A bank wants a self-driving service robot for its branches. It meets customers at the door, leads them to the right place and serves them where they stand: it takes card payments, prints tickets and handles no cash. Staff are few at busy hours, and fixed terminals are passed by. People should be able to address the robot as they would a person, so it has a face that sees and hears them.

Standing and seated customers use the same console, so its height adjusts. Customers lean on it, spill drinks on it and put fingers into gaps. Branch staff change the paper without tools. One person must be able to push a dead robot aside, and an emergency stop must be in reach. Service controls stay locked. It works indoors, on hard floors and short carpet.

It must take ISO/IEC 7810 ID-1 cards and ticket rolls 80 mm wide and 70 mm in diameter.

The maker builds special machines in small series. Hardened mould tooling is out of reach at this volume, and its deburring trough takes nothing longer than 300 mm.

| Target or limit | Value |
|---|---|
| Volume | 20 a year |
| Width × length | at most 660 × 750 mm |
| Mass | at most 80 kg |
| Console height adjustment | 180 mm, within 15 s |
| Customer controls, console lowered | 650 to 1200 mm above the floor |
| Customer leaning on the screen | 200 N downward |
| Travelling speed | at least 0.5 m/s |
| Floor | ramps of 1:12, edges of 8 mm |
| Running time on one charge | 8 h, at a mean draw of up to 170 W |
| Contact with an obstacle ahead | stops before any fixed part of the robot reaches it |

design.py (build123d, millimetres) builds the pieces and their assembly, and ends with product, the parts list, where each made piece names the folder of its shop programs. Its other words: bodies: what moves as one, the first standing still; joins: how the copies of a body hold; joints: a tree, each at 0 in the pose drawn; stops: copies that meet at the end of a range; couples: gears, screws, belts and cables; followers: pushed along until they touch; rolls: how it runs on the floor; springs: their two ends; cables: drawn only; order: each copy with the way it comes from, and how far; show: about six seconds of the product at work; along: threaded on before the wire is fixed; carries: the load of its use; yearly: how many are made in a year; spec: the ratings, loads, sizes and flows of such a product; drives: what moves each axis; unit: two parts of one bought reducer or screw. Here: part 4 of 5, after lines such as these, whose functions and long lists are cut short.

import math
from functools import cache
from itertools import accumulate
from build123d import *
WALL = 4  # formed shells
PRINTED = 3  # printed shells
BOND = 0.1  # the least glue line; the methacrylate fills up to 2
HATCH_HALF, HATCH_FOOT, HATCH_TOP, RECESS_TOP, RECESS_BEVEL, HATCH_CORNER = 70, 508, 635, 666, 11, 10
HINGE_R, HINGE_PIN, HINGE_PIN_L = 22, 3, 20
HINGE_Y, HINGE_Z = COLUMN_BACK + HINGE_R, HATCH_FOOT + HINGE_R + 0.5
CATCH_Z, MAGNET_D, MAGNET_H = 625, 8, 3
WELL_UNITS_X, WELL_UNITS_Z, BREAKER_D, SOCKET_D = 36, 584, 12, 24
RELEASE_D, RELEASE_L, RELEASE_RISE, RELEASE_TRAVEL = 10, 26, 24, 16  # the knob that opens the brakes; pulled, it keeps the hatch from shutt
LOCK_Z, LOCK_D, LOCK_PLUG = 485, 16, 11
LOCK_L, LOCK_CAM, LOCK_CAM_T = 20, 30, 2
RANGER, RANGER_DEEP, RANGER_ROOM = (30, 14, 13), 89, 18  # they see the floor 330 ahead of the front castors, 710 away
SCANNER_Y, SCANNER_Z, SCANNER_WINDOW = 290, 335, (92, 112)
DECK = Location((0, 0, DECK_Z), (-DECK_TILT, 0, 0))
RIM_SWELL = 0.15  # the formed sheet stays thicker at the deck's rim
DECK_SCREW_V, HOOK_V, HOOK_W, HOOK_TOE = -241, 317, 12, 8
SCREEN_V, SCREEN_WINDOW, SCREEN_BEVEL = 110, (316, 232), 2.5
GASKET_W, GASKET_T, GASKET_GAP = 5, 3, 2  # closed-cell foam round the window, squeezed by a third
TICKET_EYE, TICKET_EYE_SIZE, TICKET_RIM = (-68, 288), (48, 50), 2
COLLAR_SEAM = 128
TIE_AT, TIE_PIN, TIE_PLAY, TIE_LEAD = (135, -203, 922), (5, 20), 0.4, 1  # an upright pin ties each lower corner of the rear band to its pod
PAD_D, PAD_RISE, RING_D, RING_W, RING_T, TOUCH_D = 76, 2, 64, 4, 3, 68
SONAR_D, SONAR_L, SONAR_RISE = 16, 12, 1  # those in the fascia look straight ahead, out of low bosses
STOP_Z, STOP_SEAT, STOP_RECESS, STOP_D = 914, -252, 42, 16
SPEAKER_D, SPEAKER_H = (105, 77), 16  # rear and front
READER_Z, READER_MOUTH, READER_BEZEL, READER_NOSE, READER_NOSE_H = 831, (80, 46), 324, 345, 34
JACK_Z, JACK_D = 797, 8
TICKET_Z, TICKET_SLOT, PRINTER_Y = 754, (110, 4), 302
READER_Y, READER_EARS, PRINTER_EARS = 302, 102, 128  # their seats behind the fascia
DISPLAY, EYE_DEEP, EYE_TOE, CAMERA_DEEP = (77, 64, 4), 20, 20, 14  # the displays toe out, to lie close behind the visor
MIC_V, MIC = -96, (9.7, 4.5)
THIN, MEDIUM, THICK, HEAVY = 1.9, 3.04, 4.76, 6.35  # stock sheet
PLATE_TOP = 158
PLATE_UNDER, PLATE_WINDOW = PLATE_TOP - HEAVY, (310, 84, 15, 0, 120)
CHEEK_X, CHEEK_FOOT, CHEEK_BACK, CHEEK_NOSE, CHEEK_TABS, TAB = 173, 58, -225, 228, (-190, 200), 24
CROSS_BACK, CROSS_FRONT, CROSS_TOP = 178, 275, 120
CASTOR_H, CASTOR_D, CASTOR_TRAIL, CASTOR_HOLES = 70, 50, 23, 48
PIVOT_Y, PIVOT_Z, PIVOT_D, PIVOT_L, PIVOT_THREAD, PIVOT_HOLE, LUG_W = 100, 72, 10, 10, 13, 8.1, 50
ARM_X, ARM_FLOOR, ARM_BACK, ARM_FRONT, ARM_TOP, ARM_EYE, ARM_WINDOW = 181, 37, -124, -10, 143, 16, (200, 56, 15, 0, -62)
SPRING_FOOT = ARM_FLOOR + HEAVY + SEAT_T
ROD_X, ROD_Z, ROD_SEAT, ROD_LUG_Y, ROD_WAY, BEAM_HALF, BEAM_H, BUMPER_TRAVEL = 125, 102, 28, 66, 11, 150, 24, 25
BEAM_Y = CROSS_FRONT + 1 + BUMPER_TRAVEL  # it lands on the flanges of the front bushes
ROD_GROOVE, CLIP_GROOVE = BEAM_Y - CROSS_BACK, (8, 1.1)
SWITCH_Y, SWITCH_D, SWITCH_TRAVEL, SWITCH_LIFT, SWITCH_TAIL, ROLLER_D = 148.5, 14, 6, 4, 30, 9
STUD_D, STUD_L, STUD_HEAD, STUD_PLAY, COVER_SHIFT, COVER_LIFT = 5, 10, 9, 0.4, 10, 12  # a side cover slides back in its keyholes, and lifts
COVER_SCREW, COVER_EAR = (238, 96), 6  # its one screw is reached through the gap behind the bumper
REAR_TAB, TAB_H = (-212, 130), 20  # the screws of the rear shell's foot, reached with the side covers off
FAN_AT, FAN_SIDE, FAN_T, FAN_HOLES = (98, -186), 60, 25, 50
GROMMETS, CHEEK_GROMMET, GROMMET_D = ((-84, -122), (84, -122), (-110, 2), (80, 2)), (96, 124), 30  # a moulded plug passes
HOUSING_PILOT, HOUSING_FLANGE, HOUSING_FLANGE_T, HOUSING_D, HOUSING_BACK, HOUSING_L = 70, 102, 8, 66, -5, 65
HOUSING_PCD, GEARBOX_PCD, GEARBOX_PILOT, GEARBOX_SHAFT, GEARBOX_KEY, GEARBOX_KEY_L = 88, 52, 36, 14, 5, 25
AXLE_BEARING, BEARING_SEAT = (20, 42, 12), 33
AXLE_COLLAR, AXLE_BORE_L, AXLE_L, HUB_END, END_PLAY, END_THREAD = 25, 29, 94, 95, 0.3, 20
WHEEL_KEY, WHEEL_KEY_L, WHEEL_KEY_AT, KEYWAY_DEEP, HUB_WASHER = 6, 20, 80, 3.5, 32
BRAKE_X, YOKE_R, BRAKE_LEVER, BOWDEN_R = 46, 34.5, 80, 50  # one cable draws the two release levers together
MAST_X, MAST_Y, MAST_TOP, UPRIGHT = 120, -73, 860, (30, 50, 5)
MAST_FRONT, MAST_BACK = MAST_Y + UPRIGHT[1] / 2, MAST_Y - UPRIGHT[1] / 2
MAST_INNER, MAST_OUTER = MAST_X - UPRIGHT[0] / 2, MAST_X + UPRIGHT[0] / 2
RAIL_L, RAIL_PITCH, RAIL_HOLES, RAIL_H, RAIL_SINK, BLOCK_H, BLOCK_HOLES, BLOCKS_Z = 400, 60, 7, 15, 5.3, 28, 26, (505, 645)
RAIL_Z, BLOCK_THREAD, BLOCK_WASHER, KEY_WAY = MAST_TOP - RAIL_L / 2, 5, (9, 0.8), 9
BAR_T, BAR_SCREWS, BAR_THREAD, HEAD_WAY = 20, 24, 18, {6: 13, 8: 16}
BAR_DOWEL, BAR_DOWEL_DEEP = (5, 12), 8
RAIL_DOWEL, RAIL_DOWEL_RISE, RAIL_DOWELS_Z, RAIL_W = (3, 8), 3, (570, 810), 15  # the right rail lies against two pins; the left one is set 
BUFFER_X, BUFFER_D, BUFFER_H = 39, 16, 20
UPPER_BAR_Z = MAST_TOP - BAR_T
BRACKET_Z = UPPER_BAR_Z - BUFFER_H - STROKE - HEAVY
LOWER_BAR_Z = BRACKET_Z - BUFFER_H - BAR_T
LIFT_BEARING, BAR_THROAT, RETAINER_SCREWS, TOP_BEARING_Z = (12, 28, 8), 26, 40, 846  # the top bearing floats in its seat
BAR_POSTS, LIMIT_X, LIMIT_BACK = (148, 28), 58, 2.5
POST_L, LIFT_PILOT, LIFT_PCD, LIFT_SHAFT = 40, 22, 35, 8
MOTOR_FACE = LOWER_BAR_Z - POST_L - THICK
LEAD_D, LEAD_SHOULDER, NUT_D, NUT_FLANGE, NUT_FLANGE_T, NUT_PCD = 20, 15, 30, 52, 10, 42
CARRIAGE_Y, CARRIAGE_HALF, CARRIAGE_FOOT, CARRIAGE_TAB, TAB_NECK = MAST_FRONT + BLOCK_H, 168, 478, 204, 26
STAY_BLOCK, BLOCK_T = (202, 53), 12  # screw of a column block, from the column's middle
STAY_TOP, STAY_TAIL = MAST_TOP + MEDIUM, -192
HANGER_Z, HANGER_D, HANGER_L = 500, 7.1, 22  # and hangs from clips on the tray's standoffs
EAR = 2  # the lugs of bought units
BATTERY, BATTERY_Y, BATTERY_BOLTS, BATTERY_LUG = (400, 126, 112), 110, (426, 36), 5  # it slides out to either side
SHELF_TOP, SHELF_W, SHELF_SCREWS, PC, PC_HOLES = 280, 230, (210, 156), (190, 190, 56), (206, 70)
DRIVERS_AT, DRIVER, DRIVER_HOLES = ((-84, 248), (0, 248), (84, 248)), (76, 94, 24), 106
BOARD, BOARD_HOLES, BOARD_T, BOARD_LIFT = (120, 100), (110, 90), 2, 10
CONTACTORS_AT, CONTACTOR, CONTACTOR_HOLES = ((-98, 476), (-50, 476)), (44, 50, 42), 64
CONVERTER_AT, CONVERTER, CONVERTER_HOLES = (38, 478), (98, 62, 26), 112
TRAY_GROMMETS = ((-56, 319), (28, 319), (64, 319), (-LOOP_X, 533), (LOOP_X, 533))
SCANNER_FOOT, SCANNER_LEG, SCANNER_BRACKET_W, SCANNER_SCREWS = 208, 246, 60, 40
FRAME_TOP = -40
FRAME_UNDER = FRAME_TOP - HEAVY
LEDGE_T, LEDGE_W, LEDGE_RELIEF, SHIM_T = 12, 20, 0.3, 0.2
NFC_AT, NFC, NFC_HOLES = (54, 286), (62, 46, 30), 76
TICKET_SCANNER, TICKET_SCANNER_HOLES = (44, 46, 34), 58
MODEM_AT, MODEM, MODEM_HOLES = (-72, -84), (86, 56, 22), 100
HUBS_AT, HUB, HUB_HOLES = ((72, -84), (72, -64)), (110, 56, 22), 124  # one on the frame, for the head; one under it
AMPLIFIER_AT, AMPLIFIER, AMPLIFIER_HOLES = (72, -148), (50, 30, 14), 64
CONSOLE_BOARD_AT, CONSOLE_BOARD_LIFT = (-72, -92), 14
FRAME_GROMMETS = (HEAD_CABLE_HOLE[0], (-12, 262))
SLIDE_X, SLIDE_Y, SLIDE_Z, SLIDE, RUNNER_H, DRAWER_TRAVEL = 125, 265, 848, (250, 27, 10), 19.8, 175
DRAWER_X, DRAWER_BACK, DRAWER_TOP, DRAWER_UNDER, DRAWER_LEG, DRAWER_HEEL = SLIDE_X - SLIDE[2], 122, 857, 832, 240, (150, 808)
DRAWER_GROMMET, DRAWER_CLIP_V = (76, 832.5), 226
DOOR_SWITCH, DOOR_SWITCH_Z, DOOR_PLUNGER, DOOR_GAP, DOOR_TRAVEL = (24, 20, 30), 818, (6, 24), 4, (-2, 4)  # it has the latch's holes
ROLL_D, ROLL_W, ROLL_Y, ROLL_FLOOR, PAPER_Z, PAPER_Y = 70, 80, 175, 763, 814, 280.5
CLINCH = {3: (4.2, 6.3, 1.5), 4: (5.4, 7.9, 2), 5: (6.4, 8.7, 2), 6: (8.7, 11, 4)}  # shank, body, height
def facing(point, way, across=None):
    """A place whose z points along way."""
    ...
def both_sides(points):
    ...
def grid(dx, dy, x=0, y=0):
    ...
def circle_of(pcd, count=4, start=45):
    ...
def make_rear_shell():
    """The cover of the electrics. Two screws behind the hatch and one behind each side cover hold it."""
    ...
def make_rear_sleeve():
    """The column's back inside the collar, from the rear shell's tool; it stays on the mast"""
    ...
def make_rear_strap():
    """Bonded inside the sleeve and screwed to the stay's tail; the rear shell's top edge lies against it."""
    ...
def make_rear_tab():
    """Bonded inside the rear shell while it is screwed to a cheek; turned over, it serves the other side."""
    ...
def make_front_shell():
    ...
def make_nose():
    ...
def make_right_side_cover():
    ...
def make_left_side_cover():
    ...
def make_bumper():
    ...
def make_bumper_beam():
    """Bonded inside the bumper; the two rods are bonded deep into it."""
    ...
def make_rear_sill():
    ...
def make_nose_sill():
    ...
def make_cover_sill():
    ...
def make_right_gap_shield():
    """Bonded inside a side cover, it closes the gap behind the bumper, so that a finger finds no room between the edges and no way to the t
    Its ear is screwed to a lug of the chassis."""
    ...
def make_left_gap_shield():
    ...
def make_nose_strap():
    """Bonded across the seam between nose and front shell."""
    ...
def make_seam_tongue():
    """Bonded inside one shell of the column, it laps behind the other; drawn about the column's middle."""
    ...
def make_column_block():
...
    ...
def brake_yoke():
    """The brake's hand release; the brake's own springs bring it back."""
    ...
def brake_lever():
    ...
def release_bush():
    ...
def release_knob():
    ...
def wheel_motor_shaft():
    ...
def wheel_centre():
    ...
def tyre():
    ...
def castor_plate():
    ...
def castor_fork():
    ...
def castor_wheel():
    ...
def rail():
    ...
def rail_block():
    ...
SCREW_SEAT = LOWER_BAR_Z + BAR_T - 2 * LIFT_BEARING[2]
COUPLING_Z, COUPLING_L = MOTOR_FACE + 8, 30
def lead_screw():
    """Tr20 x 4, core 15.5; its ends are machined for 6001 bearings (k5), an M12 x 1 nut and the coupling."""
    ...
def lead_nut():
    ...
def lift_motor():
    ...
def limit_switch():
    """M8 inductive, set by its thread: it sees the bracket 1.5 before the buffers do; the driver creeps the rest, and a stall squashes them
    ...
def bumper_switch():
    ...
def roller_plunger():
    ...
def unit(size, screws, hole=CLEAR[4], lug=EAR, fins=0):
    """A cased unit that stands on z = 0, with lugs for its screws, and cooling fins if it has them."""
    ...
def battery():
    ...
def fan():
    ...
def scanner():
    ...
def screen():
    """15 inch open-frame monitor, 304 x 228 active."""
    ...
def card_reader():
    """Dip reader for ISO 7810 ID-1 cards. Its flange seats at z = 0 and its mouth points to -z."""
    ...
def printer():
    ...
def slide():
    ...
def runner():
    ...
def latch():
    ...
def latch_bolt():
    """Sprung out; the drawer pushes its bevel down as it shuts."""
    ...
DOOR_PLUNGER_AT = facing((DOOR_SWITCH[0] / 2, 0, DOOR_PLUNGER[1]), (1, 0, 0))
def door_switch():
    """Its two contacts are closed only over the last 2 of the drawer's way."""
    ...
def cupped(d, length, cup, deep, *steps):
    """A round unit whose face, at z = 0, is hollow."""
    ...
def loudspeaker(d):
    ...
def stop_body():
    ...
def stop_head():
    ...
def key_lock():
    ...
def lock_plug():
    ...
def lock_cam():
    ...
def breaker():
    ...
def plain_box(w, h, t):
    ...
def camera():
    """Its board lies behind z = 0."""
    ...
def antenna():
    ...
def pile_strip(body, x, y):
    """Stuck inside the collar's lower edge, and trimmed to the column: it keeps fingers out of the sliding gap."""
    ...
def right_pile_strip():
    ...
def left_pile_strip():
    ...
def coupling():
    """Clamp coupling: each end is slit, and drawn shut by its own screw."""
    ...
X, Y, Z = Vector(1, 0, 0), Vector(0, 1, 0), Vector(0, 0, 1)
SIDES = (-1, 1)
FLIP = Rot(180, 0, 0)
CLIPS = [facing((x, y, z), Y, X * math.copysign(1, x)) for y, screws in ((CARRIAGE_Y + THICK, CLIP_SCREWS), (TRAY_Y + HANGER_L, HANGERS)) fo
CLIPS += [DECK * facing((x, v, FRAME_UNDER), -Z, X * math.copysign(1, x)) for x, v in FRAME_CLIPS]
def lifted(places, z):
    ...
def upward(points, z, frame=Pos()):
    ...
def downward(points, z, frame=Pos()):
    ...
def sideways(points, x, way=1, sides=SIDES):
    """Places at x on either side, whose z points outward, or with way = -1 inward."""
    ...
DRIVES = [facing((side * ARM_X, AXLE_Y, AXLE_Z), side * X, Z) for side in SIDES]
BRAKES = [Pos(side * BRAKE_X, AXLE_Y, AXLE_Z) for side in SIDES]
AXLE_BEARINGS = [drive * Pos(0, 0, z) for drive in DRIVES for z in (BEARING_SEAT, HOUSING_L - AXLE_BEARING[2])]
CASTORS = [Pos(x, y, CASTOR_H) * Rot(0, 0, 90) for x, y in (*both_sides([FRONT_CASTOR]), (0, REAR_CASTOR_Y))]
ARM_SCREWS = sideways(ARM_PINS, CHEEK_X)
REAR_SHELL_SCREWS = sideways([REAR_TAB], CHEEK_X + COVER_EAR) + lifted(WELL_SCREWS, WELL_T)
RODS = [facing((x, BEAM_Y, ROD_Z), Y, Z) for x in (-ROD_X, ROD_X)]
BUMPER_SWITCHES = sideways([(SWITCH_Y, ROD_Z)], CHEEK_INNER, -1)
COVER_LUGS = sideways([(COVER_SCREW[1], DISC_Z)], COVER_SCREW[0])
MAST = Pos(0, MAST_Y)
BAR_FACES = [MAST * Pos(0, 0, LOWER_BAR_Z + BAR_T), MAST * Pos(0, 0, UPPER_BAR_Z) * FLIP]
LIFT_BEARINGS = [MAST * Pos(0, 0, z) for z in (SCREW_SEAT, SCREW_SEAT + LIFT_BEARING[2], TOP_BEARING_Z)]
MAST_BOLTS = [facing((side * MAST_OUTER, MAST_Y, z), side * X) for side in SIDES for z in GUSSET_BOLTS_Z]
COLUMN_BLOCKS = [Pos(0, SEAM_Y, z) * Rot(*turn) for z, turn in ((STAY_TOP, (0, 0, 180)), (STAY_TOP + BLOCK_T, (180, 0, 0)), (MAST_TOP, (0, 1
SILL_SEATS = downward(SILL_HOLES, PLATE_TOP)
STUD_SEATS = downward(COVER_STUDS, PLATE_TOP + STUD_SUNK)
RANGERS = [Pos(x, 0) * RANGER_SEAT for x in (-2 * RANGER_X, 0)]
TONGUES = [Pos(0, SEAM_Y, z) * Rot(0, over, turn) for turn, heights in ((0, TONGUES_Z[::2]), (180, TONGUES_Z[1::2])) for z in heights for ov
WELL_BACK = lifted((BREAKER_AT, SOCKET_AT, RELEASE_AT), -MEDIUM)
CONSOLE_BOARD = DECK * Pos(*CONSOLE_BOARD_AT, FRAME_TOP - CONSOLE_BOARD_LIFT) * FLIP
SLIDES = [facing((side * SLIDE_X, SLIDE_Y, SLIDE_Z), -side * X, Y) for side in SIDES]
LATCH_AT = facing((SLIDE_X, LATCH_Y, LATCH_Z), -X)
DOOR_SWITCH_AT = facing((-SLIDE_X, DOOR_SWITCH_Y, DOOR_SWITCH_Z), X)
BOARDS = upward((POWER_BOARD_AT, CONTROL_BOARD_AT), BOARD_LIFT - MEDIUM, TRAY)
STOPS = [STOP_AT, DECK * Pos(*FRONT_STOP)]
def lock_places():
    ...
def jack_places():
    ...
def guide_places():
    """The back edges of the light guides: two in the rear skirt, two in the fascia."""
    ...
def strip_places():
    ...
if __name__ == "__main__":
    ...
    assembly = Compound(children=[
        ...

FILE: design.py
        *[facing((side * ROD_X, ROD_LUG_Y - HEAVY / 2, ROD_Z), Y) * make_rod_lug() for side in SIDES],  # Rod lug
        *[place * make_cover_lug() for place in lifted(COVER_LUGS, -HEAVY / 2)],  # Cover lug
        *[place * snap_bush(HEAVY) for place in upward(GROMMETS, PLATE_TOP) + sideways([CHEEK_GROMMET], CHEEK_X)],  # Chassis cable bush

        Pos() * make_drive_arm(),  # Drive arm
        *[place * bush() for place in sideways(ARM_PINS[:1], ARM_X - HEAVY, -1)],  # Pivot bush
        *[place * stack((8, -PIVOT_THREAD, 0), (PIVOT_D - 0.02, 0, PIVOT_L), (16, PIVOT_L, PIVOT_L + 7)) for place in ARM_SCREWS],  # Arm pin
        *[place * FLIP * nut(8, 13, 6.8) for place in lifted(ARM_SCREWS, -HEAVY)],  # Arm nut, thread lock
        *[place * make_spring_seat() for place in upward(ARM_SPRINGS, ARM_FLOOR + HEAVY) + downward(ARM_SPRINGS, PLATE_UNDER)],  # Spring seat
        *[place * make_arm_spring() for place in upward(ARM_SPRINGS, SPRING_FOOT)],  # Arm spring
        *[place * castor_plate() for place in CASTORS],  # Castor plate
        *[place * castor_fork() for place in CASTORS],  # Castor fork
        *[place * castor_wheel() for place in CASTORS],  # Castor wheel
        *[place * screw("button", 6, 8) for castor in CASTORS for place in downward(grid(CASTOR_HOLES, CASTOR_HOLES), -2, castor)],  # Castor screw, thread lock

        *[place * make_axle_housing() for place in DRIVES],  # Axle housing
        *[place * wheel_motor() for place in lifted(DRIVES, HOUSING_BACK)],  # Wheel motor
        *[place * wheel_motor_shaft() for place in lifted(DRIVES, HOUSING_BACK)],  # Wheel motor shaft
        *[place * make_axle() for place in DRIVES],  # Axle
        *[place * make_axle_ring() for place in DRIVES],  # Axle ring
        *[place * brake_yoke() for place in BRAKES],  # Brake yoke
        *[place * facing((0, 0, 0), Y) * brake_lever() for place in BRAKES],  # Brake lever
        *[place * outer_ring(*AXLE_BEARING) for place in AXLE_BEARINGS],  # Axle bearing outer ring
        *[place * inner_ring(*AXLE_BEARING) for place in AXLE_BEARINGS],  # Axle bearing inner ring
        *[place * make_bearing_spacer() for place in lifted(DRIVES, BEARING_SEAT + AXLE_BEARING[2])],  # Bearing spacer
        *[place * make_bearing_cap() for place in lifted(DRIVES, HOUSING_L)],  # Bearing cap
        *[place * screw("cap", 5, 80) for drive in DRIVES for place in upward(circle_of(GEARBOX_PCD, 4, 0), HOUSING_L + MEDIUM, drive)],  # Gearbox screw

        *[place * screw("cap", 6, 14) for drive in DRIVES for place in upward(circle_of(HOUSING_PCD), HOUSING_FLANGE_T, drive)],  # Housing screw
        *[drive * Pos(AXLE_BEARING[0] / 2 - KEYWAY_DEEP, 0, WHEEL_KEY_AT) * wheel_key() for drive in DRIVES],  # Wheel key
        *[place * wheel_centre() for place in DRIVES],  # Wheel centre
        *[place * tyre() for place in DRIVES],  # Tyre
        *[place * make_hub_washer() for place in lifted(DRIVES, HUB_END)],  # Hub washer
        *[place * screw("cap", 8, 20) for place in lifted(DRIVES, HUB_END + THICK)],  # Hub screw, thread lock

        Pos() * make_bumper(),  # Bumper
        Pos() * make_bumper_beam(),  # Bumper beam
        *[place * make_bumper_rod() for place in RODS],  # Bumper rod
        *[place * FLIP * make_bumper_cam() for place in lifted(RODS, -ROD_GROOVE - 1)],  # Bumper cam
        *[place * make_bumper_spring() for place in lifted(RODS, ROD_LUG_Y + 1 - BEAM_Y)],  # Bumper spring
        *[facing((x, y, ROD_Z), Y) * bush() for y in (CROSS_FRONT, ROD_LUG_Y) for x in (-ROD_X, ROD_X)],  # Bumper bush
        *[place * clip(8, 16, 6.8) for place in lifted(RODS, -ROD_GROOVE - 1)],  # Bumper clip
        *[place * bumper_switch() for place in BUMPER_SWITCHES],  # Bumper switch
        *[place * roller_plunger() for place in BUMPER_SWITCHES],  # Bumper switch plunger

        Pos(-MAST_X, MAST_Y) * make_left_upright(),  # Left upright
        Pos(MAST_X, MAST_Y) * make_right_upright(),  # Right upright
        *[Pos(side * MAST_OUTER, MAST_Y) * Rot(0, 0, 90 - 90 * side) * make_gusset() for side in SIDES],  # Gusset
        *[place * FLIP * screw("cap", 8, 20) for place in lifted(MAST_BOLTS, -UPRIGHT[2])],  # Mast bolt
        *[place * nut(8, 13, 9.2) for place in lifted(MAST_BOLTS, THICK)],  # Mast nut
        *[place * screw("cap", 6, 12) for place in upward(GUSSET_HOLES, PLATE_TOP + THICK)],  # Gusset screw
        *[MAST * Pos(0, 0, z) * make_mast_bar() for z in (LOWER_BAR_Z, UPPER_BAR_Z)],  # Mast bar
        *[facing((side * (MAST_INNER - BAR_DOWEL_DEEP), MAST_Y, z), side * X) * dowel(*BAR_DOWEL) for z in BAR_DOWELS_Z for side in SIDES],  # Bar dowel
        *[facing((MAST_X + RAIL_DOWEL_X, MAST_FRONT + RAIL_DOWEL_RISE, z), -Y) * dowel(*RAIL_DOWEL) for z in RAIL_DOWELS_Z],  # Rail dowel
        *[facing((side * (MAST_INNER + UPRIGHT[2]), MAST_Y + y, z), side * X) * screw("cap", 6, 16) for side in SIDES for y, z in BAR_BOLTS],  # Bar screw
        *[Pos(side * MAST_X, MAST_FRONT, RAIL_Z) * rail() for side in SIDES],  # Rail
        *[facing((side * MAST_X, MAST_FRONT + RAIL_H - RAIL_SINK, z), Y) * screw("cap", 4, 16) for side in SIDES for z in RAIL_ZS],  # Rail screw
        *[Pos(side * MAST_X, MAST_FRONT, z) * rail_block() for side in SIDES for z in BLOCKS_Z],  # Rail block
        *[place * outer_ring(*LIFT_BEARING) for place in LIFT_BEARINGS],  # Lift bearing outer ring
        *[place * inner_ring(*LIFT_BEARING) for place in LIFT_BEARINGS],  # Lift bearing inner ring
        BAR_FACES[0] * make_bearing_retainer(),  # Bearing retainer
        *[place * screw("button", 4, 12) for place in upward(BAR_TAPS[4], THICK, BAR_FACES[0])],  # Retainer screw
        *[place * stack((BUFFER_D, 0, BUFFER_H), (6, -10, 0)) for place in [p for face in BAR_FACES for p in upward(BAR_TAPS[6], 0, face)] + downward(ARM_BUFFERS, PLATE_UNDER)],  # Buffer
        *[face * Pos(LIMIT_X, 0) * Rot(0, 0, 30) * limit_switch() for face in BAR_FACES],  # Limit switch
        MAST * lead_screw(),  # Lead screw
        MAST * Pos(0, 0, BRACKET_Z) * lead_nut(),  # Lead nut
        MAST * Pos(0, 0, SCREW_SEAT) * FLIP * nut(12, 18, 6),  # Bearing nut, thread lock
        MAST * Pos(0, 0, COUPLING_Z) * coupling(),  # Coupling
        MAST * Pos(0, 0, MOTOR_FACE) * make_motor_plate(),  # Motor plate
        MAST * Pos(0, 0, MOTOR_FACE) * lift_motor(),  # Lift motor
        MAST * Pos(0, 0, MOTOR_FACE) * stack((LIFT_SHAFT, -8, 22)),  # Lift motor shaft
        *[place * screw("cap", 4, 12) for place in upward(circle_of(LIFT_PCD), MOTOR_FACE + THICK, MAST)],  # Lift motor screw
        *[place * stack((10, 0, POST_L), bore=5.3) for place in upward(BAR_TAPS[5], MOTOR_FACE + THICK, MAST)],  # Motor post
        *[place * screw("cap", 5, 60) for place in downward(BAR_TAPS[5], MOTOR_FACE, MAST)],  # Post screw
        Pos() * make_nut_bracket(),  # Nut bracket
        *[place * screw("cap", 5, 16) for place in downward(circle_of(NUT_PCD), BRACKET_Z - NUT_FLANGE_T, MAST)],  # Nut screw
        Pos() * make_carriage(),  # Carriage
        *[facing((x, CARRIAGE_Y + THICK, z), Y) * washer_screw(4, 10, *BLOCK_WASHER) for x, z in BLOCK_SCREWS],  # Block screw
        *[facing((x, CARRIAGE_Y + THICK, z), Y) * screw("cap", 6, 12) for x, z in BRACKET_HOLES],  # Bracket screw, thread lock
        *[place * clinch_nut(6) for place in downward(TAB_HOLES, FRAME_UNDER - THICK, DECK)],  # Tab nut
        *[place * cable_clip() for place in CLIPS],  # Cable clip
        *[place * screw("button", 4, 8) for place in lifted(CLIPS, 2.4)],  # Clip screw
        Pos() * make_stay(),  # Stay
        *[place * screw("cap", 5, 12) for place in upward(BAR_TAPS[5], STAY_TOP, MAST)],  # Stay screw
        *[place * clinch_nut(4) for place in downward(REAR_STAY_NUTS, MAST_TOP) + upward(FRONT_STAY_NUTS, STAY_TOP)],  # Stay nut

        Pos(0, BATTERY_Y, PLATE_TOP) * battery(),  # Battery
        Pos() * make_computer_shelf(),  # Computer shelf
        *[place * screw("cap", 6, 12) for place in upward(BATTERY_HOLES, PLATE_TOP + BATTERY_LUG)],  # Battery screw
        *[place * screw("button", 4, 8) for place in upward(SHELF_HOLES, PLATE_TOP + THIN)],  # Shelf screw
        *[place * clinch_nut(4) for place in downward(PC_FEET, SHELF_TOP - THIN)],  # Shelf nut
        Pos(0, BATTERY_Y, SHELF_TOP) * unit(PC, grid(*PC_HOLES), fins=13),  # Computer
        *[place * screw("button", 4, 8) for place in upward(PC_FEET, SHELF_TOP + EAR)],  # Computer screw
        *[place * fan() for place in upward(both_sides([FAN_AT]), PLATE_TOP)],  # Fan
        *[place * screw("cap", 4, 30) for place in upward(FAN_CORNERS, PLATE_TOP + FAN_T)],  # Fan screw
        Pos() * make_scanner_bracket(),  # Scanner bracket
        *[place * screw("button", 4, 8) for place in upward(SCANNER_FEET, PLATE_TOP + MEDIUM)],  # Scanner bracket screw
        Pos(0, SCANNER_Y, SCANNER_Z) * scanner(),  # Laser scanner
        *[place * screw("button", 3, 8) for place in downward(SCANNER_HOLES, SCANNER_Z - MEDIUM)],  # Scanner screw
        TRAY * make_electronics_tray(),  # Electronics tray
        *[place * screw("button", 4, 10) for place in upward(TRAY_HOLES, 0, TRAY)],  # Tray screw
        *[place * clinch_nut(4) for place in downward(TRAY_UNITS, -MEDIUM, TRAY)],  # Tray nut
        *[place * stack((CLINCH[3][0], 0, BOARD_LIFT), bore=3) for place in upward(TRAY_STANDOFFS, -MEDIUM, TRAY)],  # Standoff
        *[place * stack((HANGER_D, 0, HANGER_L), bore=4) for place in downward(HANGERS, 0, TRAY)],  # Clip standoff
        *[place * snap_bush(MEDIUM) for place in upward(TRAY_GROMMETS, 0, TRAY)],  # Tray cable bush
        *[place * unit(DRIVER, grid(0, DRIVER_HOLES)) for place in upward(DRIVERS_AT, 0, TRAY)],  # Motor driver
        *[place * unit(CONTACTOR, grid(0, CONTACTOR_HOLES)) for place in upward(CONTACTORS_AT, 0, TRAY)],  # Contactor
        TRAY * Pos(*CONVERTER_AT) * unit(CONVERTER, grid(CONVERTER_HOLES, 0), fins=9),  # Converter
        *[place * screw("button", 4, 8) for place in upward(TRAY_UNITS, EAR, TRAY)],  # Unit screw
        BOARDS[0] * make_power_board(),  # Power board
        BOARDS[1] * make_control_board(),  # Control board
        *[place * screw("button", 3, 8) for board in (*BOARDS, CONSOLE_BOARD) for place in upward(grid(*BOARD_HOLES), BOARD_T, board)],  # Board screw

        Pos() * make_rear_shell(),  # Rear shell
        *[Pos(0, 0, REAR_TAB[1]) * Rot(0, turn, 0) * make_rear_tab() for turn in (180, 0)],  # Rear tab
        *[place * screw("cap", 4, 12) for place in REAR_SHELL_SCREWS],  # Rear shell screw
        Pos() * make_rear_sleeve(),  # Rear sleeve
        Pos() * make_rear_strap(),  # Rear strap
        Pos() * make_rear_crown(),  # Rear crown
        Pos() * make_front_shell(),  # Front shell
        Pos() * make_nose(),  # Nose
        Pos() * make_nose_strap(),  # Nose strap
        *[place * make_seam_tongue() for place in TONGUES],  # Seam tongue
        Pos() * make_left_side_cover(),  # Left side cover
        Pos() * make_right_side_cover(),  # Right side cover
        Pos() * make_rear_sill(),  # Rear sill
        Pos() * make_nose_sill(),  # Nose sill
        *[Rot(0, 0, 90 - 90 * side) * make_cover_sill() for side in SIDES],  # Cover sill
        *[place * insert(4) for place in SILL_SEATS + STUD_SEATS],  # Sill insert
        *[place * stack((4, -8, 0), (STUD_D - 0.02, 0, STUD_L), (STUD_HEAD, STUD_L, STUD_L + 4)) for place in STUD_SEATS],  # Cover stud
        Pos() * make_left_gap_shield(),  # Left gap shield
        Pos() * make_right_gap_shield(),  # Right gap shield
        *[place * screw("cap", 4, 12) for place in lifted(COVER_LUGS, COVER_EAR)],  # Cover screw
        *[place * screw("cap", 4, 12) for place in lifted(SILL_SEATS, HEAVY)],  # Sill screw
        *[place * make_column_block() for place in COLUMN_BLOCKS],  # Column block
        *[place * screw("cap", 4, 20) for place in upward(REAR_STAY_NUTS, STAY_TOP + BLOCK_T) + downward(FRONT_STAY_NUTS, MAST_TOP - BLOCK_T)],  # Column screw
        Pos() * make_scanner_housing(),  # Scanner housing
        Pos() * make_left_sensor_pocket(),  # Left sensor pocket
        Pos() * make_right_sensor_pocket(),  # Right sensor pocket
        *[place * plain_box(*RANGER) for place in lifted(RANGERS, BOND)],  # Range sensor
        Pos() * make_hatch_well(),  # Hatch well
        Pos() * make_hatch(),  # Hatch
        *[facing((side * (HATCH_HALF - 12), HINGE_Y, HINGE_Z), side * X) * stack((HINGE_PIN, 0, HINGE_PIN_L)) for side in SIDES],  # Hinge pin
        *[CATCH * Pos(0, 0, z) * stack((MAGNET_D, 0, MAGNET_H)) for z in (-MAGNET_H, 0)],  # Magnet
        Pos() * make_service_panel(),  # Service panel
        *[place * FLIP * clinch_nut(4) for place in lifted(WELL_SCREWS, -MEDIUM)],  # Service panel nut
        *[place * screw("button", 4, 10) for place in SERVICE_SCREWS],  # Service panel screw
        WELL_BACK[0] * breaker(),  # Main breaker
        BREAKER_AT * nut(BREAKER_D, 14, 2),  # Breaker nut
        SOCKET_AT * cupped(SOCKET_D, 22, 19, 12, (SOCKET_D + 6, 0, 3)),  # Charging socket
        WELL_BACK[1] * FLIP * nut(SOCKET_D, 28, 3),  # Socket nut
        RELEASE_AT * release_bush(),  # Release bush
        RELEASE_AT * release_knob(),  # Release knob
        WELL_BACK[2] * FLIP * nut(RELEASE_D, 16, 5),  # Release nut
        lock_places()[0] * key_lock(),  # Key switch
        lock_places()[0] * lock_plug(),  # Key switch plug
        lock_places()[0] * lock_cam(),  # Key switch cam
        lock_places()[0] * Pos(0, 0, -LOCK_L - 0.2 - LOCK_CAM_T) * FLIP * screw("button", 4, 8),  # Cam screw, thread lock
        lock_places()[1] * nut(LOCK_D, 19, 2.5),  # Key switch nut
        *[place * make_rear_light_guide() for place in guide_places()[:2]],  # Rear light guide
        *[place * make_front_light_guide() for place in guide_places()[2:]],  # Front light guide
        *[place * plain_box(60, 6, 2) for place in strip_places()],  # LED strip

        DECK * make_console_frame(),  # Console frame
        *[place * screw("cap", 6, 16) for place in upward(TAB_HOLES, FRAME_TOP, DECK)],  # Tab screw
        *[place * snap_bush(HEAVY) for place in upward(FRAME_GROMMETS, FRAME_TOP, DECK)],  # Frame cable bush
        DECK * Pos(0, SCREEN_V, FRAME_TOP) * screen(),  # Touch screen
        DECK * Pos(0, SCREEN_V, -WALL - GASKET_GAP) * make_screen_gasket(),  # Screen gasket
        DECK * Pos(*NFC_AT, FRAME_TOP) * unit(NFC, grid(NFC_HOLES, 0)),  # Contactless reader
        DECK * Pos(*TICKET_EYE, FRAME_TOP) * unit(TICKET_SCANNER, grid(TICKET_SCANNER_HOLES, 0)),  # Ticket scanner
        DECK * Pos(*MODEM_AT, FRAME_TOP) * unit(MODEM, grid(MODEM_HOLES, 0)),  # Modem
        *[place * unit(HUB, grid(HUB_HOLES, 0)) for place in upward(HUBS_AT[:1], FRAME_TOP, DECK) + downward(HUBS_AT[1:], FRAME_UNDER, DECK)],  # Console hub
        DECK * Pos(*AMPLIFIER_AT, FRAME_UNDER) * FLIP * unit(AMPLIFIER, grid(AMPLIFIER_HOLES, 0)),  # Amplifier
        *[place * stack((CLINCH[3][0], 0, CONSOLE_BOARD_LIFT), bore=3) for place in downward(FRAME_STANDOFFS, FRAME_TOP, DECK)],  # Frame standoff
        CONSOLE_BOARD * make_console_board(),  # Console board
        *[place * screw("button", 4, 8) for place in upward(ON_FRAME, FRAME_TOP + EAR, DECK) + downward(UNDER_FRAME, FRAME_UNDER - EAR, DECK) + downward(HANGING_SCREWS, FRAME_UNDER - MEDIUM, DECK)],  # Frame screw
        *[place * screw("button", 4, 8) for place in upward(SCREEN_HOLES, FRAME_TOP + EAR, DECK)],  # Screen screw, thread lock
        pod_frame(-1).inverse() * make_left_pod(),  # Left pod
        pod_frame(1).inverse() * make_right_pod(),  # Right pod
        Pos() * make_left_collar(),  # Left collar
        Pos() * make_right_collar(),  # Right collar
        BAND_FLOOR * make_left_collar_cleat(),  # Left collar cleat
        BAND_FLOOR * make_right_collar_cleat(),  # Right collar cleat
        Pos() * make_rear_band(),  # Rear band
        *[Pos(x, y, z - TIE_PIN[1] / 2) * dowel(*TIE_PIN) for x, y, z in both_sides([TIE_AT])],  # Tie pin
        Pos() * make_rear_collar(),  # Rear collar
        Pos() * make_fascia(),  # Fascia
        Pos() * left_pile_strip(),  # Left pile strip
        Pos() * right_pile_strip(),  # Right pile strip
        Pos() * pile_strip(collar_body, (3 - COLLAR_SEAM, COLLAR_SEAM - 3), (-240, 0)),  # Rear pile strip
        Pos() * pile_strip(collar_side_body, (3 - COLLAR_SEAM, COLLAR_SEAM - 3), (100, 340)),  # Front pile strip
        *[DECK * Pos(*at, FRAME_UNDER - SHIM_T * (at in SHIMMED)) * insert(4) for at in LEDGES],  # Ledge insert
        *[place * stack((8, -SHIM_T, 0), bore=4.1) for place in upward(SHIMMED, FRAME_UNDER, DECK)],  # Ledge shim
        *[place * screw("cap", 4, 12) for place in upward(LEDGES, FRAME_TOP, DECK)],  # Ledge screw
        *[place * cupped(SONAR_D, SONAR_L, SONAR_D - 4, 1) for place in sonar_places()],  # Ultrasonic head
        *[place * make_touch_ring() for place in lifted(pad_places(), -RING_T)],  # Touch ring
        *[place * stack((TOUCH_D, -3, 0)) for place in lifted(pad_places(), -RING_T - 2.1)],  # Touch sensor
        speaker_places()[0] * loudspeaker(SPEAKER_D[0]),  # Rear loudspeaker
        speaker_places()[1] * loudspeaker(SPEAKER_D[1]),  # Front loudspeaker
        *[place * stop_body() for place in STOPS],  # Stop button
        *[place * stop_head() for place in STOPS],  # Stop button head
        *[place * Pos(0, 0, -wall) * FLIP * nut(STOP_D, 19, 2.5) for place, wall in zip(STOPS, (PRINTED, WALL))],  # Stop button nut
        facing((0, READER_Y, READER_Z), -Y) * card_reader(),  # Card reader
        facing((0, PRINTER_Y, TICKET_Z), -Y) * printer(),  # Ticket printer

        *[place * insert(3) for place in READER_SCREWS + PRINTER_SCREWS],  # Fascia insert
        *[place * screw("button", 3, 8) for place in lifted(READER_SCREWS + PRINTER_SCREWS, EAR)],  # Fascia screw
        jack_places()[0] * cupped(JACK_D, 18, 3.6, 14, (JACK_D + 3, 0, 1.5)),  # Headphone socket
        jack_places()[1] * nut(JACK_D, 10, 2),  # Headphone socket nut

        Pos() * make_left_slide_bracket(),  # Left slide bracket
        Pos() * make_right_slide_bracket(),  # Right slide bracket
        *[place * slide() for place in SLIDES],  # Slide
        *[place * runner() for place in SLIDES],  # Slide runner
        LATCH_AT * latch(),  # Drawer latch
        LATCH_AT * latch_bolt(),  # Drawer latch bolt
        DOOR_SWITCH_AT * door_switch(),  # Drawer switch
        DOOR_SWITCH_AT * DOOR_PLUNGER_AT * stack((DOOR_PLUNGER[0], -14, DOOR_GAP)),  # Drawer switch plunger
        *[place * clinch_nut(4) for place in sideways(SLIDE_SCREWS, SLIDE_X + MEDIUM) + sideways(LATCH_SCREWS, SLIDE_X + MEDIUM, sides=[1]) + sideways(DOOR_SWITCH_SCREWS, SLIDE_X + MEDIUM, sides=[-1])],  # Slide nut
        *[place * screw("button", 4, 8) for place in sideways(SLIDE_SCREWS, SLIDE_X - 1, -1) + sideways(LATCH_SCREWS, SLIDE_X - EAR, -1, [1]) + sideways(DOOR_SWITCH_SCREWS, SLIDE_X - EAR, -1, [-1])],  # Slide screw
        Pos() * make_drawer(),  # Drawer
        *[place * clinch_nut(4) for place in sideways(RUNNER_SCREWS, DRAWER_X - MEDIUM, -1)],  # Runner nut
        *[place * screw("button", 4, 8) for place in sideways(RUNNER_SCREWS, DRAWER_X + 1)],  # Runner screw
        *[facing((x, DRAWER_BACK, z), -Y) * snap_bush(MEDIUM) for x, z in both_sides([DRAWER_GROMMET])],  # Drawer cable bush
        Pos() * make_paper_cradle(),  # Paper cradle
        *[place * insert(4) for place in RIB_SEATS + CRADLE_SEATS],  # Drawer insert
        *[place * screw("button", 4, 10) for place in lifted(RIB_SEATS + CRADLE_SEATS, MEDIUM)],  # Drawer screw
        facing((0, ROLL_Y, ROLL_FLOOR + ROLL_D / 2), X) * stack((ROLL_D, -ROLL_W / 2, ROLL_W / 2), bore=12),  # Paper roll

        DECK * make_deck(),  # Deck
        *[DECK * Pos(x, v - HOOK_V) * make_deck_hook() for x, v in HOOKS],  # Deck hook
        DECK * deck_screw() * Pos(0, 0, -WALL - BOND) * insert(4),  # Deck insert
        DECK * deck_screw() * Pos(0, 0, RIM_SWELL) * screw("button", 4, 12),  # Deck screw
        DECK * Pos(0, 0, BOND) * make_reader_panel(),  # Reader panel
        DECK * Pos(*TICKET_EYE, -WALL) * make_ticket_window(),  # Ticket window
        DECK * make_head_shell(),  # Head shell
        *[DECK * place * insert(4) for place in HEAD_FEET],  # Head insert
        *[DECK * place * screw("button", 4, 10) for place in lifted(HEAD_FEET, WALL)],  # Head screw
        DECK * make_eye_carrier(),  # Eye carrier
        *[DECK * place * insert(4) for place in CARRIER_FEET],  # Carrier insert
        *[DECK * place * screw("button", 4, 10) for place in lifted(CARRIER_FEET, WALL)],  # Carrier screw
        *[DECK * place * FLIP * plain_box(*DISPLAY) for place in lifted(DISPLAY_SEATS, -BOND)],  # Eye display
        DECK * CAMERA_SEAT * Pos(0, 0, -BOND) * camera(),  # Camera
        DECK * MIC_SEAT * stack((MIC[0], -MIC[1] - BOND, -BOND)),  # Microphone
        DECK * make_visor(),  # Visor
        DECK * ANTENNA_AT * stack((9, -21, -18), (6.35, -18, 9)),  # Antenna socket
        DECK * ANTENNA_AT * nut(6.35, 7.9, 1.8),  # Antenna nut
        DECK * ANTENNA_AT * Pos(0, 0, 2.5) * antenna(),  # Antenna
    ])


# ================================================================ product
def copies(name, count, first=1):
    return [f"{name}-{k}" for k in range(first, first + count)]


def made(name, material, finish, **more):
    return {name: {"folder": name.lower().replace(" ", "_"), "material": material, "finish": finish, **more}}


def bought(names, sold_as, material, finish, grams, *threads, **more):
    return {names: {"bought": sold_as, "material": material, "finish": finish, "grams": grams, **({"threads": list(threads)} if threads else {}), **more}}


def thread(d, pitch, start, end, male=True, at=(0, 0)):
    return {"male": male, "d": d, "pitch": pitch, "from": [*at, start], "to": [*at, end]}


def tapped(d, pitch, start, end, points=((0, 0),)):
    return [thread(d, pitch, start, end, False, at) for at in points]


def joined(how, pieces, hosts):
    """Each of the pieces to its host; a host takes an even share of them, in turn."""
    hosts = [hosts] if isinstance(hosts, str) else hosts
    return [[piece, hosts[k * len(hosts) // len(pieces)], how] for k, piece in enumerate(pieces)]


def put(names, way=None, travel=30):
    names = [names] if isinstance(names, str) else list(names)
    return {"put": names, **({"from": [round(c, 4) for c in way], "travel": travel} if way is not None else {})}


def axial(names, places, travel=30, way=1):
    """One step for each copy, along the z of its own place."""
    return [put(name, Plane(place).z_dir * way, travel) for name, place in zip(names, places)]


def group(name, *steps):
    return {"group": name, "steps": list(steps)}


WHITE, GREEN, STEEL, ALUMINIUM, BLACK = "#f2f2ee paint", "#2f9a1c paint", "mild steel S235", "aluminium 5052-H32", "black plastic"
SIDE_NAMES = ("left", "right")
WHEEL_MOTOR = "brushless planetary gear motor 24 V 100 W, 12 N m and 60 rpm at the output, 50:1, with spring brake 0.5 N m on a lead of its own with a varistor, its hand release, and 500-line encoder"
LIFT_MOTOR = "planetary gear motor 42 mm 24 V 50 W 210 rpm 1.5 N m, with encoder"
LEAD_SCREW = "lead screw Tr20 x 4 with bronze flange nut, ends machined"
CASTOR = "swivel castor, top plate 60 x 60, 50 x 20 rubber, 40 kg"
WHEEL = "drive wheel 200 x 40, polyurethane on aluminium, keyed bore 20, 250 kg"
PLUNGER_SWITCH = "roller plunger limit switch M14 x 1, 2 NC, 24 V 3 A, opens at 1.5 mm, 6 mm travel"
KEY_SWITCH = "key switch 16 mm with locking cam 30, 24 V 1 A"
RELEASE = "twist-lock pull control with knob and Bowden cable, panel bush M10 x 1"
BALL_SLIDE = "partial-extension ball slide 27 x 250, opens 175, 12 kg"
SOLENOID_LATCH = "solenoid cabinet latch 12 V 5 W, sprung bevelled bolt, stroke 10"
DOOR_INTERLOCK = "door interlock switch with sprung plunger, 2 NO, 24 V 3 A, 6 mm travel"
STOP_BUTTON = "short-body emergency stop switch for a 16 hole, head 30, twist release, 2 NC, 24 V 1 A, front IP65"
RAIL = "linear guide size 15: rail 400 long with two ball carriages, 11 kN each"
BUSH = "flanged plain bush 10 x 12 x 7, flange 18, plastic"

STANDARD = {
    "ISO4762 M4x12": ("Lift motor screw", "Sill screw", "Cover screw", "Rear shell screw", "Ledge screw"), "ISO4762 M4x16": ("Rail screw",),
    "ISO4762 M4x20": ("Column screw",), "ISO4762 M4x30": ("Fan screw",), "ISO4762 M5x12": ("Stay screw",), "ISO4762 M5x16": ("Nut screw",),
    "ISO4762 M5x60": ("Post screw",), "ISO4762 M5x80": ("Gearbox screw",), "ISO4762 M6x12": ("Gusset screw", "Bracket screw, thread lock", "Battery screw"),
    "ISO4762 M6x14": ("Housing screw",), "ISO4762 M6x16": ("Tab screw", "Bar screw"), "ISO4762 M8x20": ("Hub screw, thread lock", "Mast bolt"), "ISO4032 M8": ("Arm nut, thread lock",),
    "ISO7380 M3x8": ("Board screw", "Scanner screw", "Fascia screw"),
    "ISO7380 M4x8": ("Computer screw", "Scanner bracket screw", "Unit screw", "Frame screw", "Screen screw, thread lock", "Clip screw", "Shelf screw", "Slide screw", "Runner screw", "Cam screw, thread lock"),
    "ISO7380 M4x10": ("Tray screw", "Service panel screw", "Head screw", "Carrier screw", "Drawer screw"),
    "ISO7380 M4x12": ("Deck screw", "Retainer screw"), "ISO7380 M6x8": ("Castor screw, thread lock",), "ISO7040 M8": ("Mast nut",), "ISO4035 M12x1": ("Bearing nut, thread lock",), "ISO4035 M10x1": ("Release nut",),
    "CLINCH M4": ("Stay nut", "Shelf nut", "Tray nut", "Service panel nut", "Slide nut", "Runner nut"), "CLINCH M6": ("Tab nut",), "STANDOFF M3x10": ("Standoff",), "STANDOFF M3x14": ("Frame standoff",), "STANDOFF M4x22": ("Clip standoff",), "INSERT M3x6": ("Fascia insert",),
    "INSERT M4x8": ("Sill insert", "Ledge insert", "Deck insert", "Head insert", "Carrier insert", "Drawer insert"), "DIN6799 8": ("Bumper clip",),
    "ISO2338 3x20": ("Hinge pin",), "ISO2338 5x12": ("Bar dowel",), "ISO2338 3x8": ("Rail dowel",), "ISO2338 5x20": ("Tie pin",), "MAGNET 8x3": ("Magnet",),
    "BEARING 6004": ("Axle bearing outer ring", "Axle bearing inner ring"), "BEARING 6001": ("Lift bearing outer ring", "Lift bearing inner ring"),
}

PIECES = [
    *(made(name, "ABS", WHITE) for name in ("Rear shell", "Rear sleeve", "Front shell", "Left collar", "Right collar", "Deck", "Rear collar", "Fascia", "Head shell", "Hatch well", "Scanner housing")),
    made("Rear crown", "PETG", WHITE),
    *(made(name, "ABS", GREEN) for name in ("Nose", "Left side cover", "Right side cover", "Bumper", "Rear band", "Hatch")),
    *(made(name, "PETG", GREEN) for name in ("Left pod", "Right pod")),
    *(made(name, "ABS", BLACK) for name in ("Left sensor pocket", "Right sensor pocket", "Rear sill", "Nose sill", "Rear tab", "Column block", "Bumper beam", "Deck hook")),
    *(made(name, "ABS", BLACK) for name in ("Eye carrier", "Paper cradle", "Nose strap", "Rear strap", "Seam tongue", "Left gap shield", "Right gap shield")),
    made("Screen gasket", "foam", "black rubber"),
    *(made(name, "PETG", BLACK) for name in ("Cover sill", "Left collar cleat", "Right collar cleat")),
    made("Visor", "acrylic", "#1b1d20 plastic"),
    made("Reader panel", "acrylic", "#a9acb0 plastic"),
    made("Ticket window", "acrylic", "#1b1d20 plastic"),
    made("Touch ring", "acrylic", "#a8c4cc plastic"),
    made("Front light guide", "acrylic", "#7cc4e8 plastic"),
    made("Rear light guide", "acrylic", "#34403f plastic"),
    *(made(name, STEEL, "black paint") for name in ("Chassis plate", "Cheek", "Cross member", "Castor bracket", "Rod lug", "Cover lug", "Drive arm")),
    *(made(name, STEEL, "zinc steel") for name in ("Gusset", "Nut bracket", "Hub washer", "Bearing retainer")),
    *(made(name, ALUMINIUM, "aluminium") for name in ("Carriage", "Stay", "Electronics tray", "Scanner bracket", "Console frame", "Motor plate", "Bearing cap", "Computer shelf")),
    *(made(name, ALUMINIUM, "aluminium") for name in ("Drawer", "Left slide bracket", "Right slide bracket", "Service panel")),
    *(made(name, "aluminium 6061-T6", "aluminium") for name in ("Axle housing", "Mast bar", "Left upright", "Right upright")),
    *(made(name, "steel C45", "steel") for name in ("Axle", "Axle ring", "Bearing spacer")),
    made("Bumper rod", "stainless steel 303", "stainless steel"),
    *(made(name, "acetal (POM)", "white plastic") for name in ("Spring seat", "Bumper cam")),
    *(made(name, "spring steel", "steel") for name in ("Arm spring", "Bumper spring")),
    *(made(name, "FR4", "green plastic") for name in ("Power board", "Control board", "Console board")),
    {name: {"bought": sold_as} for sold_as, names in STANDARD.items() for name in names},
    *(bought(name, f"nylon snap bushing for a {GROMMET_D} hole in {t} plate", "PA6", BLACK, 1.4) for name, t in (("Chassis cable bush", HEAVY), ("Tray cable bush", MEDIUM), ("Frame cable bush", HEAVY), ("Drawer cable bush", MEDIUM))),
    bought("Ledge shim", "shim ring DIN 988, 4 x 8 x 0.2", "steel", "steel", 0.06),
    *(bought(f"{where} pile strip", f"self-adhesive pile strip 6 x 14, cut for the {where.lower()} of the collar", "felt", "black rubber", grams) for where, grams in (("Left", 9), ("Right", 9), ("Rear", 4), ("Front", 4))),
    bought("Cable clip", "nylon P-clip for a 13 bundle, M4", "PA6", BLACK, 1),
    *(bought(name, BUSH, "PA6", "dark grey plastic", 0.56) for name in ("Pivot bush", "Bumper bush")),
    bought("Castor plate", CASTOR, "steel", "zinc steel", 86),
    bought("Castor fork", CASTOR, "steel", "zinc steel", 93),
    bought("Castor wheel", CASTOR, "rubber", "dark grey rubber", 33),
    bought("Wheel motor", WHEEL_MOTOR, "steel", "black paint", 2400, *tapped(5, 0.8, 0, -10, circle_of(GEARBOX_PCD, 4, 0))),
    bought("Wheel motor shaft", WHEEL_MOTOR, "steel", "steel", 65),
    bought("Brake yoke", WHEEL_MOTOR, "steel", "zinc steel", 55, {"male": False, "d": 5, "pitch": 0.8, "from": [0, YOKE_R - 0.5, 0], "to": [0, 27.8, 0]}),
    bought("Brake lever", "screw-in lever for the brake's hand release, M5, with cable eye", "steel", "zinc steel", 26, thread(5, 0.8, YOKE_R - 0.5, YOKE_R - 6)),
    bought("Release bush", RELEASE, "brass", "chrome", 16, thread(RELEASE_D, 1, -RELEASE_L, 0)),
    bought("Release knob", RELEASE, "PA6", "#c0180e plastic", 12),
    bought("Cover stud", "shoulder screw 5 x 10, M4, 12.9", "steel", "blackened steel", 4, thread(4, 0.7, 0, -8)),
    bought("Arm pin", "shoulder screw 10 x 10, M8, ISO 7379, 12.9", "steel", "blackened steel", 20.4, thread(8, 1.25, -2.8, -PIVOT_THREAD)),
    bought("Block screw", "socket cap screw M4 x 10 with captive washer, ISO 10644", "steel", "blackened steel", 2, thread(4, 0.7, 0, BLOCK_WASHER[1] - 10)),
    bought("Slide", BALL_SLIDE, "steel", "zinc steel", 74),
    bought("Slide runner", BALL_SLIDE, "steel", "zinc steel", 56),
    bought("Drawer latch", SOLENOID_LATCH, "steel", "zinc steel", 60),
    bought("Drawer latch bolt", SOLENOID_LATCH, "steel", "chrome", 16),
    bought("Drawer switch", DOOR_INTERLOCK, "PA6", BLACK, 22),
    bought("Drawer switch plunger", DOOR_INTERLOCK, "PA6", "white plastic", 0.6),
    bought("Paper roll", "thermal paper roll 80 x 70, core 12, 60 m", "card", "#f4f4f0 paint", 270, prop=True),
    bought("Wheel key", "feather key 6 x 6 x 20, round ends", "steel C45", "steel", 5),
    bought("Wheel centre", WHEEL, "aluminium", "aluminium", 850),
    bought("Tyre", WHEEL, "TPU", "dark grey rubber", 390),
    bought("Bumper switch", PLUNGER_SWITCH, "brass", "chrome", 35, thread(SWITCH_D, 1, 0, -6)),
    bought("Bumper switch plunger", PLUNGER_SWITCH, "steel", "steel", 6),
    bought("Rail", RAIL, "steel", "steel", 580),
    bought("Rail block", RAIL, "steel", "steel", 180, *({"male": False, "d": 4, "pitch": 0.7, "from": [x, BLOCK_H, z], "to": [x, BLOCK_H - BLOCK_THREAD, z]} for x, z in grid(BLOCK_HOLES, BLOCK_HOLES))),
    bought("Buffer", "polyurethane stop buffer 16 x 20, 90 Shore A, stud M6 x 10", "TPU", "black rubber", 9, thread(6, 1, 0, -10)),
    bought("Limit switch", "inductive proximity switch M8 x 1, 24 V, PNP NC, 4 mm, with its lock nut", "stainless steel", "chrome", 15, thread(8, 1, 0, -BAR_T - 8)),
    bought("Lead screw", LEAD_SCREW, "steel C45", "steel", 510, thread(12, 1, SCREW_SEAT - 8, SCREW_SEAT + 1)),
    bought("Lead nut", LEAD_SCREW, "bronze", "brass", 220),
    bought("Coupling", "clamp coupling 8 x 8, 22 x 30, 4 N m", "aluminium", "aluminium", 26),
    bought("Lift motor", LIFT_MOTOR, "steel", "black paint", 780, *tapped(4, 0.7, 0, -8, circle_of(LIFT_PCD))),
    bought("Lift motor shaft", LIFT_MOTOR, "steel", "steel", 12),
    bought("Motor post", "aluminium round spacer M5 x 40, plain, outside 10", "aluminium", "aluminium", 6),
    bought("Battery", "lithium-ion battery 25.9 V 75 Ah, 7 x 15 cells of 5 Ah, with protection board, thermistor, 40 A load fuse and 20 A charging fuse", "steel", "dark grey paint", 12000),
    bought("Computer", "fanless box computer 12 V 45 W", "aluminium", "black paint", 3000),
    bought("Fan", "fan 60 x 25, 24 V 2 W, 38 m3/h", "PBT-GF30", BLACK, 60),
    bought("Laser scanner", "laser range scanner 5 V 2.5 W, USB, 240 degrees", "PC", BLACK, 160, *tapped(3, 0.5, 0, 7, grid(SCANNER_SCREWS, 0))),
    bought("Motor driver", "servo motor driver 24 V 10 A, 20 A peak, CAN, with separate logic supply, encoder, enable and limit inputs and brake output", "aluminium", "#27477a paint", 260),
    bought("Contactor", "DC contactor 24 V 50 A, coil 24 V 3 W, with two auxiliary NO contacts", "PA6-GF30", BLACK, 200),
    bought("Converter", "DC converter 24 V to 12 V, 150 W", "aluminium", "aluminium", 320),
    bought("Range sensor", "optical range sensor 5 V 0.2 W, 100 to 800 mm", "ABS", BLACK, 4),
    bought("Main breaker", "circuit breaker and main switch 32 V DC 30 A, toggle", "PA6", BLACK, 50, thread(BREAKER_D, 0.75, 11, 0)),
    bought("Breaker nut", "thin panel nut M12x0.75, hexagon 14, 2 thick, brass", "brass", "chrome", 1, *tapped(BREAKER_D, 0.75, 0, 2)),
    bought("Charging socket", "panel socket 4 poles 30 V 20 A, keyed, with interlock contact", "PA6", BLACK, 25, thread(SOCKET_D, 1, -22, 0)),
    bought("Socket nut", "thin panel nut M24x1, hexagon 28, 3 thick, brass", "brass", "chrome", 6, *tapped(SOCKET_D, 1, 0, 3)),
    bought("Key switch", KEY_SWITCH, "zinc", "chrome", 24, thread(LOCK_D, 1, -LOCK_L, 0)),
    bought("Key switch plug", KEY_SWITCH, "zinc", "chrome", 16, *tapped(4, 0.7, -LOCK_L - LOCK_CAM_T, 7 - LOCK_L)),
    bought("Key switch cam", KEY_SWITCH, "steel", "zinc steel", 6),
    *(bought(name, "thin panel nut M16x1, hexagon 19, 2.5 thick, brass", "brass", "chrome", 2.4, *tapped(16, 1, 0, 2.5)) for name in ("Key switch nut", "Stop button nut")),
    bought("LED strip", "LED strip 60 mm, blue, 5 V 0.3 W", "FR4", "white plastic", 1),
    bought("Touch screen", "15 inch open-frame touch monitor with sealed front, 12 V 18 W", "steel", "#101216 plastic", 3800),
    bought("Contactless reader", "contactless card reader 5 V 1.5 W, USB", "ABS", BLACK, 90),
    bought("Ticket scanner", "barcode scan engine 5 V 1.5 W, USB", "ABS", BLACK, 70),
    bought("Modem", "3G modem 12 V 3 W, USB", "aluminium", "black paint", 160),
    bought("Console hub", "7-port USB hub, wall mount, 12 V 2 W", "aluminium", "#27477a paint", 190),
    bought("Amplifier", "USB sound adapter with 2 x 3 W amplifier and headphone output, 5 V", "ABS", BLACK, 25),
    bought("Ultrasonic head", "ultrasonic range sensor 16 mm, 40 kHz, 5 V 0.02 W, with bus lead", "aluminium", "#b9bcc0 paint", 4),
    bought("Touch sensor", "capacitive touch sensor with LED ring, 68 mm, 5 V 0.3 W", "FR4", "white plastic", 18),
    bought("Rear loudspeaker", "flat loudspeaker 105 x 16, 8 ohm, 3 W", "steel", BLACK, 110),
    bought("Front loudspeaker", "flat loudspeaker 77 x 16, 8 ohm, 3 W", "steel", BLACK, 70),
    bought("Stop button", STOP_BUTTON, "PA6", "chrome", 14, thread(STOP_D, 1, -12, 0)),
    bought("Stop button head", STOP_BUTTON, "PA6", "#c0180e plastic", 7),
    bought("Card reader", "magnetic dip card reader 5 V 0.5 W, USB", "PC", "#2a2c30 plastic", 180),
    bought("Ticket printer", "thermal kiosk printer mechanism 80 mm with cutter, fed from above, 12 V 5 W mean, USB", "steel", "dark grey paint", 650),
    bought("Headphone socket", "headphone panel socket 3.5 mm, M8 x 0.75", "brass", BLACK, 4, thread(JACK_D, 0.75, -12, 0)),
    bought("Headphone socket nut", "thin panel nut M8x0.75, hexagon 10, 2 thick, brass", "brass", "chrome", 0.6, *tapped(JACK_D, 0.75, 0, 2)),
    bought("Eye display", "3.5 inch TFT display with cover glass 5 V 0.6 W, USB", "glass", "#2b8fb8 plastic", 45),
    bought("Camera", "board camera 32 x 32 with 110 degree lens and microphone input 5 V 1 W, USB", "FR4", BLACK, 16),
    bought("Microphone", "electret microphone 9.7 x 4.5", "aluminium", BLACK, 1),
    bought("Antenna socket", "SMA bulkhead socket, long thread, with its coaxial lead", "brass", "brass", 6, thread(6.35, 0.706, 9, -4)),
    bought("Antenna nut", "thin panel nut 1/4-36, hexagon 7.9, 1.8 thick, brass", "brass", "brass", 0.4, *tapped(6.35, 0.706, 0, 1.8)),
    bought("Antenna", "3G whip antenna, SMA", "TPE", BLACK, 8, *tapped(6.35, 0.706, 0, 7)),
]

SONARS = copies("Ultrasonic head", 16)
CONSOLE = {
    "Lead nut": 1, "Nut bracket": 1, "Nut screw": 4, "Rail block": 4, "Carriage": 1, "Block screw": 16, "Bracket screw, thread lock": 4, "Tab nut": 4, "Tab screw": 4, "Cable clip": 4, "Clip screw": 4,
    "Console frame": 1, "Frame cable bush": 2, "Touch screen": 1, "Screen gasket": 1, "Contactless reader": 1, "Ticket scanner": 1, "Modem": 1, "Console hub": 2, "Frame screw": 18, "Screen screw, thread lock": 4,
    "Amplifier": 1, "Console board": 1, "Frame standoff": 4, "Left slide bracket": 1, "Right slide bracket": 1, "Slide": 2, "Slide nut": 8, "Slide screw": 8, "Drawer latch": 1, "Drawer switch": 1,
    "Left pod": 1, "Right pod": 1, "Left collar": 1, "Right collar": 1, "Left collar cleat": 1, "Right collar cleat": 1, "Rear band": 1, "Tie pin": 2, "Rear collar": 1, "Ledge insert": 8, "Ledge shim": 6, "Ledge screw": 8,
    "Left pile strip": 1, "Right pile strip": 1, "Rear pile strip": 1, "Ultrasonic head": 12, "Touch ring": 3, "Touch sensor": 3, "Rear loudspeaker": 1, "Stop button": 2, "Stop button nut": 2,
    "Deck": 1, "Deck hook": 3, "Deck insert": 1, "Deck screw": 1, "Reader panel": 1, "Ticket window": 1, "Head shell": 1, "Head insert": 3, "Head screw": 3,
    "Eye carrier": 1, "Carrier insert": 4, "Carrier screw": 4, "Eye display": 2, "Camera": 1, "Microphone": 1, "Visor": 1, "Antenna socket": 1, "Antenna nut": 1, "Antenna": 1,
}
DRAWER = {
    "Drawer": 1, "Slide runner": 2, "Runner nut": 4, "Runner screw": 4, "Drawer cable bush": 2, "Paper cradle": 1, "Paper roll": 1, "Drawer insert": 8, "Drawer screw": 8, "Fascia": 1, "Front pile strip": 1,
    "Front loudspeaker": 1, "Card reader": 1, "Ticket printer": 1, "Fascia insert": 4, "Fascia screw": 4, "Headphone socket": 1, "Headphone socket nut": 1, "Front light guide": 2,
}
ARM = {"Drive arm": 1, "Pivot bush": 2, "Spring seat": 2, "Axle housing": 2, "Wheel motor": 2, "Axle bearing outer ring": 4, "Bearing cap": 2, "Gearbox screw": 8, "Housing screw": 8}
CASTOR_NAMES = (*SIDE_NAMES, "rear")
BODIES = {
    "frame": ["Chassis plate-1"],
    **{f"{side} wheel": [f"{name}-{k}" for name in ("Wheel motor shaft", "Axle", "Axle ring", "Bearing spacer", "Wheel key", "Wheel centre", "Tyre", "Hub washer", "Hub screw, thread lock")] + copies("Axle bearing inner ring", 2, 2 * k - 1) for k, side in enumerate(SIDE_NAMES, 1)},
    "console": [copy for name, count in CONSOLE.items() for copy in copies(name, count)] + copies("Cable clip", 2, 7) + copies("Clip screw", 2, 7) + copies("Board screw", 4, 9),
    "drawer": [copy for name, count in DRAWER.items() for copy in copies(name, count)] + copies("LED strip", 2, 3) + SONARS[12:],
    "drawer latch": ["Drawer latch bolt-1"],
    "drawer switch": ["Drawer switch plunger-1"],
    "lift screw": ["Lead screw-1", "Bearing nut, thread lock-1", "Coupling-1", "Lift motor shaft-1", *copies("Lift bearing inner ring", 3)],
    "drive arm": [copy for name, count in ARM.items() for copy in copies(name, count)],
    **{f"{end} castor {part}": [f"Castor {part}-{k}"] for k, end in enumerate(CASTOR_NAMES, 1) for part in ("fork", "wheel")},
    "bumper": ["Bumper-1", "Bumper beam-1", *copies("Bumper rod", 2), *copies("Bumper clip", 2), *copies("Bumper cam", 2)],
    **{f"{side} plunger": [f"Bumper switch plunger-{k}"] for k, side in enumerate(SIDE_NAMES, 1)},
    "hatch": ["Hatch-1", *copies("Hinge pin", 2), "Magnet-2"],
    "stop button": ["Stop button head-1"],
    "front stop button": ["Stop button head-2"],
    "key": ["Key switch plug-1", "Key switch cam-1", "Cam screw, thread lock-1"],
    "brake release": ["Release knob-1"],
    **{f"{side} brake lever": [f"Brake yoke-{k}", f"Brake lever-{k}"] for k, side in enumerate(SIDE_NAMES, 1)},
}

LEDGE_HOSTS = ["Left pod-1"] * 3 + ["Right pod-1"] * 3 + ["Rear band-1"] * 2
SILL_HOSTS = ["Rear sill-1", "Nose sill-1", "Cover sill-1", "Cover sill-2"]
POCKETS, CLEATS, SHIELDS, SLIDE_BRACKETS = ([f"{side.title()} {name}-1" for side in SIDE_NAMES] for name in ("sensor pocket", "collar cleat", "gap shield", "slide bracket"))
PAD_HOSTS = ["Left pod-1", "Right pod-1", "Rear band-1"]
JOINS = [
    *joined("weld", copies("Cheek", 2) + ["Castor bracket-1"] + copies("Rod lug", 2) + copies("Cover lug", 2), "Chassis plate-1"),
    *joined("weld", copies("Cheek", 2), "Cross member-1"),
    *joined("snap", copies("Chassis cable bush", 6), ["Chassis plate-1"] * 4 + copies("Cheek", 2)),
    *joined("snap", copies("Drawer cable bush", 2), "Drawer-1"),
    *joined("snap", copies("Tray cable bush", 5), "Electronics tray-1"),
    *joined("snap", copies("Frame cable bush", 2), "Console frame-1"),
    *joined("press", copies("Pivot bush", 2), "Drive arm-1"),
    *joined("press", copies("Bumper bush", 4), ["Cross member-1"] * 2 + copies("Rod lug", 2)),
    *joined("glue", copies("Axle ring", 2), copies("Axle", 2)),
    *joined("press", copies("Bar dowel", 4), copies("Mast bar", 2)),
    *joined("press", copies("Rail dowel", 2), "Right upright-1"),
    *joined("press", copies("Spring seat", 4), ["Drive arm-1", "Chassis plate-1"]),
    *joined("press", copies("Axle bearing inner ring", 4), copies("Axle", 2)),
    *joined("press", copies("Lift bearing inner ring", 3), "Lead screw-1"),
    *joined("clamp", ["Lead screw-1", "Lift motor shaft-1"], "Coupling-1"),
    *joined("press", copies("Tab nut", 4), "Carriage-1"),
    *joined("press", copies("Stay nut", 5), "Stay-1"),
    *joined("press", copies("Service panel nut", 2), "Service panel-1"),
    *joined("press", copies("Shelf nut", 4), "Computer shelf-1"),
    *joined("press", copies("Tray nut", 12) + copies("Standoff", 8) + copies("Clip standoff", 2), "Electronics tray-1"),
    *joined("press", copies("Frame standoff", 4), "Console frame-1"),
    *joined("press", copies("Slide nut", 8), SLIDE_BRACKETS + SLIDE_BRACKETS[::-1]),
    *joined("press", copies("Runner nut", 4), "Drawer-1"),
    *joined("rests", ["Paper roll-1"], "Paper cradle-1"),
    # The inserts are melted in with a hot tip and hold by their knurls
    *joined("press", copies("Sill insert", 6), SILL_HOSTS[1:]),
    *joined("press", copies("Ledge insert", 8), LEDGE_HOSTS),
    *joined("press", copies("Drawer insert", 8), ["Fascia-1"] * 3 + ["Paper cradle-1"]),
    *joined("press", copies("Fascia insert", 4), "Fascia-1"),
    *joined("press", copies("Head insert", 3), "Head shell-1"),
    *joined("press", copies("Carrier insert", 4), "Eye carrier-1"),
